**Flanged carriage for profile rail, size 30**

**Who and why**
- Builders of packaging and laboratory machines need a flanged carriage block that carries a moving table along a ground rail. Their present blocks rust in damp rooms.

**Must fit**
- Rail: 28 mm wide, 26 mm high, top corners R2.5. Each side has one groove, 16 mm above the rail's foot, ground for 6.35 mm balls touching at 45 degrees. The ball rows lie 30 mm apart. A trench at each groove's bottom is 2.1 mm wide at its floor, 9.6 mm from the rail's centre, and opens 7 degrees a side.
- Table: flange block 30 to ISO 12090-1. Top 42 mm above the rail's foot, flange 90 mm wide, four M10 threads on 72 x 52 mm that also pass M8 screws from below. Reference side 31 mm from the rail's side.
- Grease guns for cone heads, with couplers up to 15 mm across, at either end.

**Targets**
- Static load 40 kN down, up or sideways
- 3,000 km of travel at 10 kN
- Speed up to 2 m/s, drag at most 25 N
- At most 145 mm long with its grease fitting
- At most 1.4 kg
- At least 5 mm clear of the machine bed
- 0 to 70 °C, damp air, dust, daily wiping with water-based cleaner
- Regreasing once a year at most
- Nothing drops out when the carriage is off its rail
- End wipers change with hand tools, without releasing the moving parts

**Business**
- 20,000 a year
- Factory cost at most 60 euros

**Maker**
- A general engineering works with casting, welding, sheet and wire work, printing, plastics and rubber moulding, forging, machining, heat treatment and grinding. Suppliers deliver standard parts and stock sections, but draw no steel profile to our own shape.

# The design

**What rail and table leave open**

The rail fixes the balls: 6.35 mm, two rows at 15 mm either side of the centre, 16 mm above the foot. The table fixes the top. Between the rail's top at 26 mm and the table at 42 mm there are 16 mm for everything that passes above the rail.

One row in each leg must carry all directions. I give each raceway a Gothic arch of 3.3 mm radius, 0.52 of the ball, so each ball can bear on the body above and below its middle. Slightly oversize balls give the preload.

**Where the balls go back**

The loaded balls roll out of one end of the block and need a way back to the other. A return beside the raceway, in the leg, is the obvious place. But the M8 heads from below need scallops up the legs, and these reach in to 27.5 mm from the centre. The raceway's relief reaches out to 18.7 mm. That leaves 8.8 mm, and the return bore I want is 9.1 mm.

So the returns go above the rail, at 8.84 mm from the centre and 32.9 mm high. The bore leaves 1.9 mm of steel over the channel and 3.9 mm under the top. Apart from the ball contacts, the lower wall is the most stressed place in the body, because the balls spread the legs.

**How long a body**

The M10 pattern and its 17 mm scallops need 69 mm. The end parts and grease fitting add about 47 mm, so the length target allows 98 mm. Each further millimetre of body weighs about 14 g, so the mass target cuts this to about 93 mm.

I choose 80.6 mm. Ten or eleven balls a row then lie clear of the eased raceway ends; with ten, one more at each end carries part of a share, so I count eleven. At 40 kN each ball carries 40,000 / (22 x sin 45°) = 2,570 N. I estimate 3,590 MPa of contact pressure, against 4,200 allowed, and 1,040 MPa in the wall under the bore when the table lifts, against 1,140. In a 69 mm body that wall would see about 1,040 x 80.6 / 69 = 1,215 MPa, which is too much.

Each raceway falls away by 0.03 mm over its last ball diameter before a 1.5 mm bell mouth, so a ball takes its load gradually.

**A forged body**

The raceways need a steel that hardens fully and resists damp: 440C. Plated bearing steel would in time lose its plating where the balls roll.

Milling from bar starts with 90 x 34 x 80.6 mm, or 1.9 kg, for a body of little over 1 kg. At 20,000 a year the cost aim rules that out. I drop forge the blank, anneal it, mill and drill it, harden it, then grind. The legs slope about 10 degrees, so they leave the die. The top has three lands with 0.6 mm recesses between them, so grinding touches only the lands, the reference side and the raceways.

**Lifting and turning the balls**

A turn straight from raceway to return would cut through the rail. The path therefore swings outward round the rail's top corner in a half circle of 9 mm radius, with a 7 mm bend at each end. Leaning it 20 degrees inward brings the passage's outermost point from 27.4 to 24.3 mm, inside a cap of 29 mm half width and clear of the upper screws.

At 2 m/s a ball must not strike an edge. A scoop on the cap fills the rail's groove with about 0.3 mm clearance. Its nose starts in the trench, behind the balls, so each ball meets a curved face. The passage is 6.8 mm, 0.45 mm wider than the ball.

A closed curved tunnel cannot leave a mould. I split it along its widest line: the cap carries the outer half, and a turn insert 7 mm thick the inner half. Both are injection moulded in acetal, which slides well. The cap is 12.5 mm thick: 7 mm to the path, 3.4 mm of half passage and 2.1 mm of wall. One cap and one insert serve both ends.

**Oil for a year**

A bare 6.8 mm return would leave a thicker wall in the body, but lubrication would depend on grease alone. I line each return with a sleeve of porous UHMW polyethylene, bought as oil-filled tube, then sawn, faced and flared. At 30 % pores it holds 27.3 mm² x 74.6 mm x 0.3 = 0.6 ml, and every returning ball passes through it.

**Holding the balls without a rail**

A spring steel band, 0.9 x 1.5 mm, runs in front of each open row. From its edge to the raceway's edge is 4.3 mm, too narrow for the ball. On the rail it lies free in the trench, 0.3 mm from the balls. Its ends step back behind the scoops and hook round the caps.

**Keeping dirt out**

Each end has a nitrile seal cured on a 0.6 mm stainless core. Its lip follows the rail, grooves included, with 0.3 mm interference; more would add drag. Under each leg a nitrile seal on a stainless strip closes the long gap. It sits up between leg and rail, so the lowest points are the caps and end seals, 6 mm above the rail's foot.

**Screws and grease**

Two M3 x 10 screws hold each cap and sit under the end seal. Two M3 x 20 screws pass through seal, cap and insert. Removing the seal leaves the cap held. Acetal creeps, so torque is only 0.15 N m: about 250 N over 16.4 mm² of head contact, or 15 MPa. Thread locker does the rest.

Each cap is moulded round a brass M6 bush. One takes an angled nipple, the other a plug. A level 15 mm coupler at 32.5 mm height would reach down to 25 mm, into the rail, so the nipple points 10 degrees upward.

Balls, screws, bushes, nipple and plug are bought.

**Order of assembly**

1. Slide the sleeves into the body.
2. Lay greased balls in each cap and close it with its insert.
3. Screw on the front cap, fill the returns, and screw on the rear cap.
4. Clip on the bands and press the last 13 balls of each circuit past them, making 36 a circuit.
5. Slide in the under seals, then fit end seals, nipple and plug.

**Check against the brief**

- Rail and table sizes: met as drawn, with the top at 42 mm, the flange 90 mm wide, the reference side 31 mm from the rail, and M10 threads on 72 x 52 mm whose 8.4 mm cores pass M8 screws.
- Static 40 kN: to be tested. The wall under the return bore has only about a tenth in hand. That is for lifting; sideways, one leg takes all 40 kN, and the wall's stress must be worked out before release.
- 3,000 km at 10 kN: to be tested. An estimated 44 kN dynamic rating gives 100 x 4.4³ = 8,500 km.
- 2 m/s and 25 N drag: to be tested; I expect 10 to 16 N.
- Length: met, about 128 mm over nipple and plug, within 145 mm.
- Mass: met, 1.22 kg against 1.4 kg.
- Bed clearance: met, 6 mm where 5 mm is asked.
- 0 to 70 °C: to be tested. With 0.3 mm of end room the sleeve would fill it some 20 to 25 °C above fitting temperature, and beyond that be squeezed between the caps. Fitted at 20 °C it needs up to 0.3 x 50 / 20 = 0.75 mm. I give it 1 mm, which leaves 0.25 mm for its length tolerance and the guess in its growth; in return the balls cross a slightly wider joint.
- Damp, dust and cleaning: to be tested.
- Yearly regreasing: to be tested. Under grease pressure the under seals sag and may vent a little.
- 15 mm coupler: to be tested at either end; it clears the rail by only a few tenths. At the head's tip it reaches up to 32.5 + 2.3 + 7.4 = 42.2 mm, so a table that overhangs the nipple blocks it. The buyer must tell us whether his does; if so, the nipple must change.
- Nothing drops out: the gaps are narrow enough; the band's holding force is to be tested.
- Wiper change: met, with two screws and the nipple or plug removed.
- 60 euros: not costed. The forged blank, limited grinding, common end parts and bought standard parts serve it, but their prices and our hours have yet to be added up.

One more weak spot is the acetal round the grease bush, about 1.4 mm at its thinnest. A hard knock on the nipple could crack it. This stays open until a slimmer bush or a guard for the nipple is drawn.

design.py (build123d, millimetres) builds the pieces and their assembly, and ends with product, the parts list, where each made piece names the folder of its shop programs.

FILE: design.py
"""Flanged linear guide carriage, size 30: two circuits of balls that return through oil sleeves above the rail.

Pieces are drawn in end view: x across, y up from the rail's foot, z along the rail.
"""
import math

from build123d import *


# Channel and lips fit the machine's rail 30: 28 x 26, with one groove a side
RAIL_W, RAIL_H, RAIL_CORNER = 28, 26, 2.5
TRENCH_X, TRENCH_FLOOR, TRENCH_FLARE = 9.6, 2.1, 7  # room for band and scoop at the groove's bottom

# Ball circuit
BALL_D = 6.35  # for preload the balls are chosen a few microns larger
BALLS = 36  # in each circuit: as many as go in
ROW_X, ROW_Y = 15, 16  # loaded row
ARCH_R, CONTACT = 3.3, 45  # Gothic arch of the raceway
RELIEF_W, RELIEF_X = 1.2, 18.7  # wheel relief at the arch's apex
CROWN, CROWN_L = 0.03, BALL_D  # each raceway falls away toward its ends, so that a ball takes its load gradually
MOUTH_D, MOUTH_L = 7, 1.5  # bell mouth before the crown
PASSAGE_D = 6.8
LEAD_IN, LEAD_L = 0.25, 1  # flare on both sides of each joint between spigot and sleeve
STATIC_RATING = 40000  # N
TURN_R, TURN_LEAN, BEND_R = 9, 20, 7  # half circle round the rail's corner, with a bend at each end
TURN = Pos(ROW_X, ROW_Y) * Rot(0, 0, TURN_LEAN) * Pos(0, TURN_R)
RETURN_X, RETURN_Y, _ = (TURN * Pos(0, TURN_R)).position

# Body: flange block 30, with the reference side at -x
HEIGHT, WIDTH, BODY_L = 42, 90, 80.6
FLANGE_Y, FLANGE_CHAMFER, ROOT_R = 32, 1.5, 2
LEG_TOP_X, LEG_X, LEG_Y, LEG_CHAMFER = 38, 34, 8, 2
LAND_X, OUTER_LAND_X, LAND_H = 7, 21, 0.6
CHANNEL_X, CHANNEL_Y = 15, 26.5
END_CHAMFER = 0.4
FIT_CHAMFER = 0.25  # on pins and spigots, and on their holes
MOUNT_D, MOUNT_ACROSS, MOUNT_ALONG, MOUNT_SINK = 10, 72, 52, 11
SCALLOP_D, SCALLOP_FOOT_D, SCALLOP_Y = 17, 14, 10.4  # each scallop narrows at its foot, which passes the head of an ISO 4762 M8
BORE_D = 9.1  # return bores
SCREW_D, SCREW_HOLE, THREAD_DEPTH = 3, 3.4, 9  # M3
SEAL_SCREW = (24.5, 32.5)
CAP_SCREW = (24.8, 11.2)  # under the end seal
PIN, PIN_HOLE, PIN_DEPTH = (26.3, 16.5), 3, 3.5

# End cap, turn insert and oil sleeve
CAP_W, CAP_Y, CAP_TOP, CAP_T, CAP_CHAMFER = 58, 6, 38.8, 12.5, 1.5
CAP_GAP, SCOOP_GAP, INSERT_GAP, DRAFT = 0.5, 0.3, 0.6, 0.6  # gaps to the rail and mould draft
SCOOP_X, SCOOP_Z, SCOOP_TIP, SCOOP_H = 10.85, 1.2, 1.3, 1.8  # the scoop's nose starts in the rail's trench, behind the balls
ROOT_Z, LOWER_FLANK, UPPER_FLANK = 4.5, (12.7, 6), (18.8, 7.8)  # y, z: its flanks sweep back and end in a land
CATCH_X = 16.3  # the under seal's catch
NOTCH_X, NOTCH_Z, NICK_X, NICK_H = 15.2, 6, 16.3, 1.8  # keep feather edges off the wall between turn and rail
POCKETS = [(7.8, 32.5, 3, 4.4, 4), (6.6, 36.7, 3.4, 2, 7), (7.2, 28.4, 4, 1.8, 7), (21, 36.4, 5, 2.2, 4.2),
           (26.3, 24.8, 2.6, 8, 4.2), (26.5, 18.6, 2.4, 2, 10), (18.2, 12.6, 4.6, 2.6, 4.4)]  # coring: x, y, width, height, depth
HEAD_ROOM_D, HEAD_SEAT = 6.1, 3.5
PIN_D, SPIGOT_D, SPIGOT_H = 2.8, 8.9, 2.5
INSERT_R, EAR_R, INSERT_PLAY = 13.3, 2.8, 0.15
BRIDGE_T, BRIDGE_TOP = 2, 35.5
PORT_Y, PORT_D, PORT_DEPTH = 32.5, 6, 7.5  # M6 x 1
BUSH_D, BUSH_L, BUSH_HUG = 9, 10, 0.15  # knurled brass bush that carries the thread out through the seal
WAIST_D, WAIST_L, WAIST_Z = 8, 1.5, 6.5  # its waist anchors it in the cap
PORT = Pos(0, PORT_Y, CAP_T - PORT_DEPTH + BUSH_L)
FEED_D, DUCT_W, DUCT_Z = 3, 2, 4  # grease way from the port to both turns
SLEEVE_D, SLEEVE_L = 9, BODY_L - 2 * SPIGOT_H - 1  # with room to grow between the spigots, up to 70 °C
POROSITY = 0.3  # the share of the sleeve that is oil

# Retaining band
BAND_T, BAND_H, BAND_R, BAND_HOOK = 0.9, 1.5, 1.5, 4.5
BAND_X, BAND_PLAY = 11.5, 0.15  # the face toward the balls
CRANK_L = 4  # at each end it steps back behind the scoop's nose
BAND_SEAT_X, BAND_SEAT_Z = CAP_W / 2 - BAND_T - BAND_PLAY, CAP_T - BAND_T - BAND_PLAY

# Seals
SEAL_T, SEAL_EDGE, SEAL_RECESS_D = 2, 0.8, 7
LIP_H, LIP_ROOT, LIP_LAND, LIP_PRESS = 1.7, 1.5, 0.6, 0.3  # drawn free; the rail bends the lips back by LIP_PRESS
CORE_T, CORE_INSET, CORE_GAP, CORE_PORT_D = 0.6, 0.7, 1, BUSH_D + 0.2  # the bush locates the core
STRIP_W, STRIP_T, STRIP_INSET = 3, 1.5, 1.3  # the under seal's backbone
WEB_T, KNEE_X, WIPE_Y = 1, 15.5, 8  # its lip hangs from a knee, so that it bends on the rail
PAD_X0, PAD_Y0 = 17.7, 7.4  # its pad, caught in the caps
PAD_X1, PAD_Y1 = PAD_X0 + STRIP_W, PAD_Y0 + STRIP_T + WEB_T
PAD_PLAY, PAD_CHAMFER, BEAD_H = 0.1, 0.5, 0.3  # a bead, drawn free, seals it against body and caps
REBATE_X, REBATE_Y, REBATE_R = PAD_X1 + PAD_PLAY, PAD_Y1 + PAD_PLAY, 0.5  # its seat in the body
UNDER_L = BODY_L + 2 * CAP_T

# Bought parts
SEAL_SCREW_L, CAP_SCREW_L, PLUG_L = 20, 10, 6
BUTTON_HEADS = {SCREW_D: (5.7, 1.65, 2), PORT_D: (10.5, 3.3, 4)}  # ISO 7380: across, high, key
NIPPLE_SHANK, NIPPLE_AF, NIPPLE_HEX_H, BARREL_D, BARREL_L = 5.5, 9, 3, 8.6, 10.5
HEAD_Z, HEAD_LEAN, HEAD_AF, HEAD_HEX_L, HEAD_D, HEAD_L = 6.3, 67.5, 7, 7, 6.5, 14.5
NIPPLE_AIM = 10  # seated this far upward, so that a 15 mm coupler clears the rail

HANGING = (Align.CENTER, Align.CENTER, Align.MAX)


def both_sides(x, y, z=0):
    return Locations((x, y, z), (-x, y, z))


def arch_centre(flank):
    """Centre of the right raceway's upper (1) or lower (-1) flank."""
    shift, angle = ARCH_R - BALL_D / 2, math.radians(CONTACT)
    return ROW_X - shift * math.cos(angle), ROW_Y - flank * shift * math.sin(angle)


def body_section():
    with BuildSketch() as arch:
        with Locations(arch_centre(1)):
            Circle(ARCH_R)
        with Locations(arch_centre(-1)):
            Circle(ARCH_R, mode=Mode.INTERSECT)
        with Locations((RELIEF_X, ROW_Y)):
            Rectangle(ARCH_R, RELIEF_W, align=(Align.MAX, Align.CENTER))
    with BuildSketch() as section:
        Polygon((0, CHANNEL_Y), (CHANNEL_X, CHANNEL_Y), (CHANNEL_X, REBATE_Y), (REBATE_X, REBATE_Y), (REBATE_X, LEG_Y),
                (LEG_X - LEG_CHAMFER, LEG_Y), (LEG_X, LEG_Y + LEG_CHAMFER), (LEG_TOP_X, FLANGE_Y), (WIDTH / 2, FLANGE_Y),
                (WIDTH / 2, HEIGHT - FLANGE_CHAMFER), (WIDTH / 2 - FLANGE_CHAMFER, HEIGHT), (OUTER_LAND_X, HEIGHT),
                (OUTER_LAND_X - LAND_H, HEIGHT - LAND_H), (LAND_X + LAND_H, HEIGHT - LAND_H), (LAND_X, HEIGHT), (0, HEIGHT), align=None)
        for x, y, radius in ((LEG_TOP_X, FLANGE_Y, ROOT_R), (CHANNEL_X, CHANNEL_Y, ROOT_R), (REBATE_X, REBATE_Y, REBATE_R)):
            fillet(section.vertices().sort_by_distance((x, y))[0], radius)
        add(arch.sketch, mode=Mode.SUBTRACT)
        mirror(about=Plane.YZ)
    return section.sketch


def raceway_entry():
    """Radius about the ball row, and z: the crown, begun a quarter early in free air, and the bell mouth."""
    ball, knee = BALL_D / 2, BODY_L / 2 - MOUTH_L
    return [(ball - CROWN / 4, knee - 1.25 * CROWN_L), (ball + CROWN, knee), (MOUTH_D / 2, BODY_L / 2)]


def rail_section(gap, trench=False, groove_gap=None):
    """The rail's outline, grown by gap all round."""
    with BuildSketch() as section:
        RectangleRounded(RAIL_W + 2 * gap, 2 * (RAIL_H + gap), RAIL_CORNER + gap)
        with both_sides(ROW_X, ROW_Y):
            Circle(BALL_D / 2 - (groove_gap or gap), mode=Mode.SUBTRACT)
        if trench:
            floor = TRENCH_FLOOR / 2 - gap
            mouth = floor + (ROW_X - TRENCH_X) * math.tan(math.radians(TRENCH_FLARE))
            with Locations(Pos(gap, ROW_Y), Pos(-gap, ROW_Y) * Rot(0, 0, 180)):
                Polygon((TRENCH_X, -floor), (ROW_X, -mouth), (ROW_X, mouth), (TRENCH_X, floor), align=None, mode=Mode.SUBTRACT)
    return section.sketch


def cap_outline(inset=0):
    with BuildSketch() as outline:
        with Locations((0, (CAP_Y + CAP_TOP) / 2)):
            Rectangle(CAP_W - 2 * inset, CAP_TOP - CAP_Y - 2 * inset)
        chamfer(outline.vertices().group_by(Axis.Y)[-1], CAP_CHAMFER)
    return outline.sketch


def under_seal_section():
    tip, bead = RAIL_W / 2 - LIP_PRESS, (PAD_X0 + PAD_X1) / 2
    with BuildSketch() as section:
        Polygon((PAD_X1, PAD_Y1), (bead + BEAD_H, PAD_Y1), (bead, PAD_Y1 + BEAD_H), (bead - BEAD_H, PAD_Y1), (KNEE_X, PAD_Y1),
                (tip, WIPE_Y), (tip + LIP_LAND, WIPE_Y - LIP_LAND), (KNEE_X + WEB_T / 2, PAD_Y1 - WEB_T),
                (PAD_X0, PAD_Y1 - WEB_T), (PAD_X0, PAD_Y0), (PAD_X1, PAD_Y0), align=None)
        fillet(section.vertices().sort_by_distance((PAD_X1, PAD_Y1))[0], REBATE_R)
    return section.sketch


def turn_path(lead):
    """The balls' way from the right raceway to its return bore, with straights of length lead."""
    first, last = [], []
    for degrees in range(0, 91, 10):
        out, z = BEND_R * (1 - math.cos(math.radians(degrees))), BEND_R * math.sin(math.radians(degrees))
        across = math.sqrt(TURN_R**2 - out**2)
        dip = math.tan(math.radians(TURN_LEAN)) * out * (1 - out / BEND_R) ** 4  # they leave the rail level, on the middle of the scoop
        first.append((out, -across - dip, z))
        last.append((out, across, z))
    with BuildLine() as path:
        Line((0, -TURN_R, -lead), first[0])
        Spline(first, tangents=[(0, 0, 1), (across, out, 0)])
        ThreePointArc(first[-1], (TURN_R, 0, BEND_R), last[-1])
        Spline(last[::-1], tangents=[(-across, out, 0), (0, 0, -1)])
        Line(last[0], (0, TURN_R, -lead))
    return TURN * path.wire()


def turn_passages():
    """The two ball passages of one end, as solids."""
    way = turn_path(SPIGOT_H + 1)
    with BuildPart() as passages:
        for n in range(25):
            centre, heading = way @ (n / 24), way % (n / 24)
            outward = Vector(centre.X, centre.Y) - TURN.position
            with BuildSketch(Plane(centre, outward.cross(heading), heading)):
                Circle(PASSAGE_D / 2)
        loft()
        mirror(about=Plane.YZ)
    return passages.part


def insert_blank(play=0):
    """Two half discs with screw ears and the bridge between them; grown by play, their seat in the cap."""
    with BuildPart() as blank:
        for place, radius in ((TURN, INSERT_R), (SEAL_SCREW, EAR_R)):
            with BuildSketch(), Locations(place):
                Circle(radius + play)
            extrude(amount=BEND_R, taper=DRAFT)
        with BuildSketch(Plane(TURN * Rot(90, 0, 0))):  # its back follows the bends
            with Locations((INSERT_R, 0)):
                SlotOverall(2 * INSERT_R, 2 * BEND_R)
        extrude(amount=2 * INSERT_R, both=True, mode=Mode.INTERSECT)
        with BuildSketch():
            Polygon((0, RAIL_H), (RAIL_W / 2, RAIL_H), (RETURN_X, RETURN_Y), (RETURN_X, BRIDGE_TOP + play), (0, BRIDGE_TOP + play), align=None)
            with Locations((RETURN_X, RETURN_Y)):
                Circle(BORE_D / 2 - play, mode=Mode.SUBTRACT)
        extrude(amount=BRIDGE_T)
        mirror(about=Plane.YZ)
    return blank.part


def lead_in():
    """The flare of a passage that opens downward at z = 0."""
    return Solid.make_cone(PASSAGE_D / 2 + LEAD_IN, PASSAGE_D / 2 - LEAD_IN, 2 * LEAD_L)


def spigot_halves(keep):
    """Cap and insert each carry half of the spigots that enter the return bores."""
    with BuildPart() as halves:
        with Locations((RETURN_X, RETURN_Y)):
            Cylinder(SPIGOT_D / 2, SPIGOT_H, align=HANGING)
        chamfer(halves.edges().sort_by(Axis.Z)[0], FIT_CHAMFER)
        with Locations((RETURN_X, RETURN_Y, -SPIGOT_H)):
            add(lead_in(), mode=Mode.SUBTRACT)
        split(bisect_by=Plane(TURN * Rot(0, 90, 0)), keep=keep)
        mirror(about=Plane.YZ)
    return halves.part


def cap_recess():
    """All that is sunk into the cap from the body's side."""
    seat, passages = insert_blank(INSERT_PLAY), turn_passages()
    with BuildPart() as recess:
        add(seat)
        with BuildSketch(Plane.YZ):  # shapes each scoop like a boat's bow
            Polygon((LOWER_FLANK[0], 0), (RAIL_H + SCOOP_GAP, 0), (RAIL_H + SCOOP_GAP, NOTCH_Z), UPPER_FLANK,
                    (ROW_Y + SCOOP_H / 2, ROOT_Z), (ROW_Y + SCOOP_TIP / 2, SCOOP_Z),
                    (ROW_Y - SCOOP_TIP / 2, SCOOP_Z), (ROW_Y - SCOOP_H / 2, ROOT_Z), LOWER_FLANK, align=None)
        extrude(amount=NOTCH_X, both=True)
        with Locations((0, *UPPER_FLANK)):  # squares off the wall across from the upper flank
            Box(2 * NICK_X, NICK_H, UPPER_FLANK[1], align=(Align.CENTER, Align.MIN, Align.MAX))
        with Locations((0, PORT_Y, DUCT_Z)):  # grease duct
            Box(2 * RETURN_X, DUCT_W, DUCT_Z + SPIGOT_H, align=HANGING)
        add(passages)
    return recess.part


def cap_blank():
    """The cap without its recess."""
    outline, rail = cap_outline(), rail_section(CAP_GAP, groove_gap=SCOOP_GAP)
    spigots, bush = spigot_halves(Keep.BOTTOM), make_port_bush()
    with BuildPart() as cap:
        with BuildSketch():
            add(outline)
            add(rail, mode=Mode.SUBTRACT)
            with both_sides((SCOOP_X + ROW_X) / 2, ROW_Y):  # the scoops' noses, which the bands back
                Rectangle(ROW_X - SCOOP_X, SCOOP_H)
        extrude(amount=CAP_T, taper=DRAFT)
        with both_sides(*PIN):
            Cylinder(PIN_D / 2, SPIGOT_H, align=HANGING)
        chamfer(cap.edges().group_by(Axis.Z)[0], FIT_CHAMFER)
        add(spigots)
        for place in (SEAL_SCREW, CAP_SCREW):
            with both_sides(*place):
                Hole(SCREW_HOLE / 2)
        with BuildSketch(Plane.XY.offset(CAP_T)), both_sides(*CAP_SCREW):
            Circle(HEAD_ROOM_D / 2)
        extrude(amount=HEAD_SEAT - CAP_T, taper=DRAFT, mode=Mode.SUBTRACT)
        for x, y, width, height, depth in POCKETS:
            with BuildSketch(Plane.XY.offset(CAP_T)), both_sides(x, y):
                RectangleRounded(width, height, 0.8)
            extrude(amount=-depth, taper=DRAFT, mode=Mode.SUBTRACT)
        with Locations((0, PORT_Y, CAP_T)):
            CounterBoreHole(FEED_D / 2, PORT_D / 2, PORT_DEPTH)
        with Locations(PORT):
            add(bush, mode=Mode.SUBTRACT)
        with BuildSketch():  # catches for the under seals, which leave their lips free
            rib_x, rib_y = PAD_X0 - PAD_PLAY, PAD_Y1 - WEB_T - PAD_PLAY
            Polygon((0, 0), (CATCH_X, 0), (CATCH_X, rib_y), (rib_x, rib_y), (rib_x, PAD_Y0), (REBATE_X, PAD_Y0),
                    (REBATE_X, REBATE_Y), (0, REBATE_Y), align=None)
            mirror(about=Plane.YZ)
        extrude(amount=CAP_T, dir=(0, 0, 1), taper=-DRAFT, mode=Mode.SUBTRACT)
        with BuildSketch(Plane.XZ.offset(-ROW_Y)):  # grooves for the bands' ends
            with Locations((0, CAP_T)):
                Rectangle(CAP_W, 2 * BAND_HOOK + 1)
            with both_sides((SCOOP_X + BAND_SEAT_X) / 2, 0):
                RectangleRounded(BAND_SEAT_X - SCOOP_X, 2 * BAND_SEAT_Z, BAND_R, mode=Mode.SUBTRACT)
        extrude(amount=BAND_H / 2 + BAND_PLAY, both=True, mode=Mode.SUBTRACT)
    return cap.part


def make_body():
    section, profile = body_section(), raceway_entry()
    with BuildPart() as entry:
        with BuildSketch(Plane.XZ):
            Polygon((0, profile[0][1]), *profile, (0, BODY_L / 2), align=None)
        revolve()
    with BuildPart() as scallops:
        with BuildSketch(Plane.XZ.offset(-FLANGE_Y)), GridLocations(MOUNT_ACROSS + SCALLOP_D, MOUNT_ALONG, 2, 2):
            SlotCenterToCenter(SCALLOP_D, SCALLOP_D)
        extrude(amount=FLANGE_Y - SCALLOP_Y)
        fillet(scallops.edges().group_by(Axis.Y)[-1], ROOT_R)
    with BuildPart() as body:
        extrude(section, BODY_L / 2, both=True)
        chamfer(body.faces().filter_by(Axis.Z).edges(), END_CHAMFER)
        for turn in (0, 180):
            with Locations(Rot(0, turn, 0)):
                with both_sides(ROW_X, ROW_Y):
                    add(entry.part, mode=Mode.SUBTRACT)
                for place, d, depth in (((RETURN_X, RETURN_Y), BORE_D, BODY_L), (PIN, PIN_HOLE, PIN_DEPTH)):
                    with both_sides(*place, BODY_L / 2):
                        CounterSinkHole(d / 2, d / 2 + FIT_CHAMFER, depth, 90)
                for place in (SEAL_SCREW, CAP_SCREW):
                    with both_sides(*place, BODY_L / 2):
                        Hole(SCREW_D / 2, THREAD_DEPTH)
        with Locations(Pos(0, HEIGHT) * Rot(-90, 0, 0)), GridLocations(MOUNT_ACROSS, MOUNT_ALONG, 2, 2):
            CounterSinkHole(MOUNT_D / 2, MOUNT_SINK / 2, counter_sink_angle=90)
        add(scallops.part, mode=Mode.SUBTRACT)
        with Locations(Pos(0, SCALLOP_Y) * Rot(-90, 0, 0)), GridLocations(MOUNT_ACROSS, MOUNT_ALONG, 2, 2):
            Cone(SCALLOP_FOOT_D / 2, SCALLOP_D / 2, (SCALLOP_D - SCALLOP_FOOT_D) / 2, align=HANGING, mode=Mode.SUBTRACT)
            Cylinder(SCALLOP_FOOT_D / 2, SCALLOP_Y, align=HANGING, mode=Mode.SUBTRACT)
    return body.part


def make_end_cap():
    blank, recess = cap_blank(), cap_recess()
    with BuildPart() as cap:
        add(blank)
        add(recess, mode=Mode.SUBTRACT)
    return cap.part


def make_turn_insert():
    blank, spigots, passages = insert_blank(), spigot_halves(Keep.TOP), turn_passages()
    with BuildPart() as insert:
        add([blank, spigots])
        with BuildSketch(Plane.XY.offset(BEND_R)):
            RectangleRounded(RAIL_W + 2 * INSERT_GAP, 2 * (RAIL_H + INSERT_GAP), RAIL_CORNER + INSERT_GAP)
        extrude(amount=-BEND_R, taper=DRAFT, mode=Mode.SUBTRACT)
        add(passages, mode=Mode.SUBTRACT)
        with both_sides(*SEAL_SCREW):
            Hole(SCREW_HOLE / 2)
    return insert.part


def make_oil_sleeve():
    with BuildPart() as sleeve:
        Cylinder(SLEEVE_D / 2, SLEEVE_L)
        Hole(PASSAGE_D / 2)
        with Locations(Rot(0, 0, 0), Rot(180, 0, 0)), Locations((0, 0, -SLEEVE_L / 2)):
            add(lead_in(), mode=Mode.SUBTRACT)
    return sleeve.part


def band_path():
    """The band's centre line, from hook to hook."""
    row, nose, outer = BAND_X - BAND_T / 2, SCOOP_X - BAND_T / 2, BAND_SEAT_X + BAND_T / 2
    end = BODY_L / 2 + BAND_SEAT_Z + BAND_T / 2
    half = [(outer, end - BAND_HOOK), (outer, end), (nose, end), (nose, BODY_L / 2), (row, BODY_L / 2 - CRANK_L)]
    with BuildLine(Plane.XZ) as path:
        FilletPolyline(*half, *[(x, -z) for x, z in half[::-1]], radius=BAND_R + BAND_T / 2)
    return path.wire()


def make_retaining_band():
    path = band_path()
    with BuildPart() as band:
        with BuildSketch(Plane(origin=path @ 0)):
            Rectangle(BAND_T, BAND_H)
        sweep(path=path)
    return band.part


def make_end_seal_core():
    outline, rail = cap_outline(CORE_INSET), rail_section(CORE_GAP)
    with BuildPart() as core:
        with BuildSketch() as blank:
            add(outline)
            add(rail, mode=Mode.SUBTRACT)
            fillet([v for v in blank.vertices() if v.Y < ROW_Y + BALL_D or v.Y > PORT_Y], CORE_T)
            with both_sides(*SEAL_SCREW):
                Circle(SCREW_HOLE / 2, mode=Mode.SUBTRACT)
            with Locations((0, PORT_Y)):
                Circle(CORE_PORT_D / 2, mode=Mode.SUBTRACT)
        extrude(amount=CORE_T)
    return core.part


def lip_opening():
    """The end seal's opening, which narrows outward until the lip presses on the rail."""
    return loft([rail_section(CAP_GAP, True), Pos(0, 0, SEAL_T + LIP_H) * rail_section(-LIP_PRESS, True)], ruled=True)


def make_end_seal():
    outline, core, opening = cap_outline(), make_end_seal_core(), lip_opening()
    lip = [Pos(0, 0, SEAL_T) * rail_section(LIP_ROOT), Pos(0, 0, SEAL_T + LIP_H) * rail_section(LIP_LAND - LIP_PRESS)]
    with BuildPart() as seal:
        extrude(outline, SEAL_T)
        fillet(seal.edges().group_by(Axis.Z)[-1], SEAL_EDGE)
        loft(lip, ruled=True)
        split(bisect_by=Plane.ZX.offset(CAP_Y))
        add([opening, core], mode=Mode.SUBTRACT)
        with both_sides(*SEAL_SCREW):
            Hole(SEAL_RECESS_D / 2)
        with Locations(Pos(0, PORT_Y) * Rot(180, 0, 0)):  # the rubber hugs the port bush
            CounterBoreHole(BUSH_D / 2 - BUSH_HUG, CORE_PORT_D / 2, CORE_T)
    return seal.part


def make_under_seal_strip():
    with BuildPart() as strip:
        with Locations(((PAD_X0 + PAD_X1) / 2, PAD_Y0 + STRIP_T / 2)):
            Box(STRIP_W, STRIP_T, UNDER_L - 2 * STRIP_INSET)
    return strip.part


def make_under_seal():
    section, strip = under_seal_section(), make_under_seal_strip()
    with BuildPart() as seal:
        extrude(section, UNDER_L / 2, both=True)
        chamfer(seal.edges().filter_by(Axis.X).group_by(Axis.Y)[0], PAD_CHAMFER)  # leads it into the catches
        add(strip, mode=Mode.SUBTRACT)
    return seal.part


def make_ball():
    with BuildPart() as ball:
        Sphere(BALL_D / 2)
    return ball.part


def make_screw(d, length):
    """ISO 7380."""
    across, high, key = BUTTON_HEADS[d]
    crown, rim = (0.65 * key, high), (across / 2, 0.15 * high)
    with BuildPart() as screw:
        with BuildSketch(Plane.XZ):
            with BuildLine():
                Polyline(crown, (0, high), (0, -length), (d / 2, -length), (d / 2, 0), (across / 2, 0), rim)
                RadiusArc(crown, rim, d)
            make_face()
        revolve()
        with BuildSketch(Plane.XY.offset(high)):
            RegularPolygon(key / 2, 6, major_radius=False)
        extrude(amount=-0.55 * key, mode=Mode.SUBTRACT)
    return screw.part


def make_port_bush():
    """Mould-in insert M6, drawn without its knurl."""
    with BuildPart() as bush:
        Cylinder(BUSH_D / 2, BUSH_L, align=HANGING)
        with BuildSketch(Plane.XY.offset(-WAIST_Z)):
            Circle(BUSH_D / 2)
            Circle(WAIST_D / 2, mode=Mode.SUBTRACT)
        extrude(amount=-WAIST_L, mode=Mode.SUBTRACT)
        Hole(PORT_D / 2)
    return bush.part


def make_grease_nipple():
    """Angled nipple with the cone head, hexagon and M6 taper thread of DIN 71412."""
    head, flat = Plane(Pos(0, 0, HEAD_Z) * Rot(0, HEAD_LEAN, 0)), NIPPLE_AF / 2
    with BuildPart() as nipple:
        with BuildSketch():
            RegularPolygon(flat, 6, major_radius=False)
        extrude(amount=NIPPLE_HEX_H)
        with BuildSketch(Plane.XZ):  # chamfers the hexagon's corners
            Polygon((0, 0), (flat - 0.1, 0), (flat + 2.5, NIPPLE_HEX_H / 2), (flat - 0.1, NIPPLE_HEX_H), (0, NIPPLE_HEX_H), align=None)
        revolve(mode=Mode.INTERSECT)
        Cylinder(PORT_D / 2, NIPPLE_SHANK, align=HANGING)
        with Locations((0, 0, BARREL_L)):
            Cylinder(BARREL_D / 2, BARREL_L, align=HANGING)
        fillet(nipple.edges().sort_by(Axis.Z)[-1], 1.8)
        with BuildSketch(head):
            RegularPolygon(HEAD_AF / 2, 6, major_radius=False)
        extrude(amount=HEAD_HEX_L)
        with BuildSketch(Plane(head.location * Rot(90, 0, 0))):
            Polygon((0, HEAD_HEX_L), (3.4, HEAD_HEX_L), (2.5, 9.5), (2.5, 10.3), (HEAD_D / 2, 11.2), (HEAD_D / 2, 11.8),
                    (2.2, HEAD_L), (0, HEAD_L), align=None)
        revolve(axis=Axis(head.origin, head.z_dir))
        with Locations(head.offset(HEAD_L)):
            Hole(1, 0.7)
            with Locations((0, 0, -0.9)):
                Sphere(0.95)  # check ball
        with Locations((0, 0, -NIPPLE_SHANK)):
            Hole(1.25, NIPPLE_SHANK + HEAD_Z)
    return nipple.part


def ball_steps():
    """For each ball of the right circuit: its centre as drawn, half a pitch on, and at the next ball's place."""
    half = Pos(0, 0, BODY_L / 2) * turn_path(BODY_L / 2)

    def centre(run):
        rear, part = divmod(run / half.length % 2, 1)
        x, y, z = half @ (1 - part if rear else part)
        return Vector(x, y, -z if rear else z)

    pitch = BALL_D
    for _ in range(4):  # spreads the balls evenly round the circuit
        steps, run = [], 0
        for _ in range(BALLS):
            start = run
            while (short := pitch - (centre(run) - centre(start)).length) > 1e-6:
                run += short
            steps.append([centre(start), centre((start + run) / 2), centre(run)])
        pitch += (2 * half.length - run) / BALLS
    return steps


def ball_joint(here, halfway, there):
    """The slide, or in a turn the arc, that takes a ball on by one pitch."""
    normal = (halfway - here).cross(there - halfway)
    if normal.length < 0.3:
        return {"type": "slide", "at": here, "axis": (0, math.copysign(1, there.Y - here.Y), 0), "range": [0, (there - here).length]}
    arc = ThreePointArc(here, halfway, there)
    return {"type": "hinge", "at": arc.arc_center, "axis": normal.normalized(), "range": [0, math.degrees(arc.length / arc.radius)]}


if __name__ == "__main__":
    upright = Pos(0, 0, -CAP_Y) * Rot(90, 0, 0)
    sides = [upright, Rot(0, 0, 180) * upright]  # right, left
    ends = [side * Pos(0, 0, BODY_L / 2) for side in sides]  # front, rear
    ports = [end * PORT for end in ends]
    steps = [[(upright * Pos(side * x, y, z)).position for x, y, z in step] for side in (1, -1) for step in ball_steps()]
    cap, insert, seal, core = make_end_cap(), make_turn_insert(), make_end_seal(), make_end_seal_core()
    sleeve, band, under_seal, strip = make_oil_sleeve(), make_retaining_band(), make_under_seal(), make_under_seal_strip()
    ball, seal_screw, cap_screw = make_ball(), make_screw(SCREW_D, SEAL_SCREW_L), make_screw(SCREW_D, CAP_SCREW_L)
    assembly = Compound(children=[
        upright * make_body(),  # Body-1
        *[end * cap for end in ends],  # End cap
        *[end * insert for end in ends],  # Turn insert
        *[end * Pos(0, 0, CAP_T) * seal for end in ends],  # End seal
        *[end * Pos(0, 0, CAP_T) * core for end in ends],  # End seal core
        *[side * Pos(RETURN_X, RETURN_Y) * sleeve for side in sides],  # Oil sleeve
        *[side * Pos(0, ROW_Y) * band for side in sides],  # Retaining band
        *[side * under_seal for side in sides],  # Under seal
        *[side * strip for side in sides],  # Under seal strip
        *[Pos(here) * ball for here, _, _ in steps],  # Ball
        *[end * place * seal_screw for end in ends for place in both_sides(*SEAL_SCREW, CAP_T + CORE_T)],  # Seal screw
        *[end * place * cap_screw for end in ends for place in both_sides(*CAP_SCREW, HEAD_SEAT)],  # Cap screw
        *[port * make_port_bush() for port in ports],  # Port bush
        ports[0] * Rot(0, 0, NIPPLE_AIM) * make_grease_nipple(),  # Grease nipple-1
        ports[1] * make_screw(PORT_D, PLUG_L),  # Port plug-1
    ])

    # The balls circulate without end, either way and all together; each joint is one ball's move to the next one's place
    joints, lies_in = [], {"front": [], "rear": [], "loaded": [], "return": []}
    moves, pitch = [ball_joint(*step) for step in steps], (steps[0][2] - steps[0][0]).length
    for n, (here, _, _) in enumerate(steps):
        name, ahead = f"ball {n + 1}", n - n % BALLS + (n + 1) % BALLS
        row = "loaded" if here.Z < ROW_Y else "return"
        room = row if abs(here.Y) < BODY_L / 2 else "front" if here.Y < 0 else "rear"
        joints.append({"name": name, "on": "carriage", "moves": name, "slack": room != "loaded",
                       "after": {f"ball {ahead + 1}": moves[ahead]["range"][1]}, **moves[n]})
        lies_in[room].append(n + 1)

    def roll(to, way):
        """The carriage rolls two ball pitches along its rail while each ball takes the place of the next."""
        start, end = ({joint["name"]: joint["range"][::way][i] for joint in joints} for i in (0, 1))
        return [{"move": start, "seconds": 0.01}, {"move": {"roll": 2 * pitch * to, **end}, "seconds": 0.5, "steady": True}]

    def copies(piece, count=2):
        return [f"{piece}-{n + 1}" for n in range(count)]

    def feed(room, way):
        """The balls of one room, one by one, the deepest first."""
        deepest_first = sorted(lies_in[room], key=lambda n: steps[n - 1][0].Y * way[1])
        return [{"put": [f"Ball-{n}"], "from": way, "travel": 90} for n in deepest_first]

    def press_in():
        """Each ball of the loaded rows is pressed in under the middle of its band, which springs aside, and rolled to its place."""
        places = sorted(((n, steps[n - 1][0]) for n in lies_in["loaded"]), key=lambda ball: -abs(ball[1].Y))
        return [{"put": [f"Ball-{n}"], "path": [[0, -at.Y, 0]] * (abs(at.Y) > pitch / 2) + [[-at.X, 0, 0], [0, 0, -20]]} for n, at in places]

    front, rear, band_middle = [0, -1, 0], [0, 1, 0], band.bounding_box().center().X
    carrying = [n for n in lies_in["loaded"] if abs(steps[n - 1][0].Y) < BODY_L / 2 - MOUTH_L - CROWN_L / 2]
    ball_load = STATIC_RATING / len(carrying) / math.sin(math.radians(CONTACT))  # with which the rail presses each ball between the crowns

    product = {
        "name": "Flanged linear guide carriage, size 30",
        "yearly": 20000,
        "pieces": {
            "Body": {"folder": "body", "material": "stainless steel 440C", "finish": "ground steel"},  # ground on lands, side and raceways only
            "End cap": {"folder": "end_cap", "material": "acetal (POM)", "finish": "#3a7fc4 plastic"},
            "Turn insert": {"folder": "turn_insert", "material": "acetal (POM)", "finish": "#3a7fc4 plastic"},
            "End seal": {"folder": "end_seal", "material": "rubber NBR", "finish": "#2e2e48 rubber"},
            "End seal core": {"folder": "end_seal_core", "material": "stainless steel 430", "finish": "blackened steel"},
            "Oil sleeve": {"folder": "oil_sleeve", "material": "UHMW-PE", "finish": "#d2c850 plastic"},  # porous tube that is ordered full of oil
            "Retaining band": {"folder": "retaining_band", "material": "stainless spring steel 301", "finish": "stainless steel", "flexible": True},
            "Under seal": {"folder": "under_seal", "material": "rubber NBR", "finish": "black rubber"},
            "Under seal strip": {"folder": "under_seal_strip", "material": "stainless steel 430", "finish": "stainless steel"},
            "Ball": {"bought": f"BALL {BALL_D}", "material": "stainless steel 440C"},
            # The M3 screws bear on acetal: they run in freely to 0.15 N m, and liquid thread locker then holds them
            "Seal screw": {"bought": f"ISO7380 M3x{SEAL_SCREW_L}", "material": "stainless steel 304", "finish": "blackened steel"},
            "Cap screw": {"bought": f"ISO7380 M3x{CAP_SCREW_L}", "material": "stainless steel 304", "finish": "blackened steel"},
            "Port bush": {"bought": f"knurled mould-in insert M6, {BUSH_D} x {BUSH_L}", "material": "brass", "finish": "brass", "grams": 3,
                          "threads": [{"male": False, "d": PORT_D, "pitch": 1, "from": [0, 0, 0], "to": [0, 0, -BUSH_L]}]},
            "Grease nipple": {"bought": "grease nipple M6, 67.5 degrees", "material": "brass", "finish": "nickel", "grams": 8,
                              "threads": [{"male": True, "d": PORT_D, "pitch": 1, "from": [0, 0, 0], "to": [0, 0, -NIPPLE_SHANK]}]},
            "Port plug": {"bought": f"ISO7380 M6x{PLUG_L}", "material": "stainless steel 304"},  # its head seats on the bush
        },
        "bodies": {"carriage": ["Body-1"], **{f"ball {n + 1}": [f"Ball-{n + 1}"] for n in range(2 * BALLS)}},
        "joins": [[f"{a}-{n}", f"{b}-{n}", how] for n in (1, 2) for a, b, how in (
            ("End seal", "End seal core", "overmould"), ("Under seal", "Under seal strip", "overmould"),
            ("End cap", "Port bush", "overmould"), ("Retaining band", "End cap", "snap"))],
        "joints": joints,
        "rolls": {"along": rear, "wheels": []},  # it runs on the machine's rail and never on a floor
        # Caps and seals are moulded round their metal; grease holds the balls in the turns, and the bands are on before the open rows are filled
        "order": [
            *[{"group": f"{end} cap", "steps": [{"put": [f"Port bush-{n}"]}, {"put": [f"End cap-{n}"], "from": inside, "travel": 20},
                                                *feed(end, inside), {"put": [f"Turn insert-{n}"], "from": inside, "travel": 20}]}
              for n, end, inside in ((1, "front", rear), (2, "rear", front))],
            *[{"group": f"end seal {n}", "steps": [{"put": [f"End seal core-{n}"]}, {"put": [f"End seal-{n}"], "from": way, "travel": 10}]}
              for n, way in ((1, front), (2, rear))],
            *[{"group": f"under seal {n}", "steps": [{"put": [f"Under seal strip-{n}"]}, {"put": [f"Under seal-{n}"], "from": [0, 0, -1], "travel": 10}]}
              for n in (1, 2)],
            {"put": ["Body-1"]},
            {"put": copies("Oil sleeve"), "from": rear, "travel": 90},
            {"put": ["@front cap"], "from": front, "travel": 20},
            {"put": ["Cap screw-1", "Cap screw-2"], "from": front, "travel": 25},
            *feed("return", rear),
            {"put": ["@rear cap"], "from": rear, "travel": 20},
            {"put": ["Cap screw-3", "Cap screw-4"], "from": rear, "travel": 25},
            {"put": ["Retaining band-1"], "path": [[-band_middle, 0, 0], [0, 0, -20]]},
            {"put": ["Retaining band-2"], "path": [[band_middle, 0, 0], [0, 0, -20]]},
            *press_in(),
            {"put": ["@under seal 1"], "from": front, "travel": 110},
            {"put": ["@under seal 2"], "from": front, "travel": 110},
            {"put": ["@end seal 1"], "from": front, "travel": 10},
            {"put": ["Seal screw-1", "Seal screw-2"], "from": front, "travel": 25},
            {"put": ["@end seal 2"], "from": rear, "travel": 10},
            {"put": ["Seal screw-3", "Seal screw-4"], "from": rear, "travel": 25},
            {"put": ["Grease nipple-1"], "from": front, "travel": 15},
            {"put": ["Port plug-1"], "from": rear, "travel": 15},
        ],
        "show": [step for stops, way in ((range(1, 7), 1), (range(5, -1, -1), -1)) for to in stops for step in roll(to, way)],
        "fills": [{"in": name, "of": "mineral oil", "litres": round(POROSITY * sleeve.volume / 1e6, 4)} for name in copies("Oil sleeve")],
        "stands": False, "mounted": ["Body-1"], "part_of": "linear guide",
        "spec": {"size": [WIDTH, None, HEIGHT - CAP_Y], "grams": 1220,
                 "mates": [["Body-1", "flange block 30"], ["Body-1", "flange block 30 top"]],
                 "loads": [{"on": f"Ball-{n}", "newtons": round(ball_load), "way": [1 if n <= BALLS else -1, 0, 1]} for n in carrying],
                 "flows": [{"of": "grease", "bar": 5, "bore": 1.5, "in": (ends[0] * Pos(0, PORT_Y, CAP_T)).position,
                            "out": (ends[0] * Pos(side * (RETURN_X - PASSAGE_D / 2), PORT_Y, DUCT_Z - 1)).position} for side in (1, -1)]},
    }
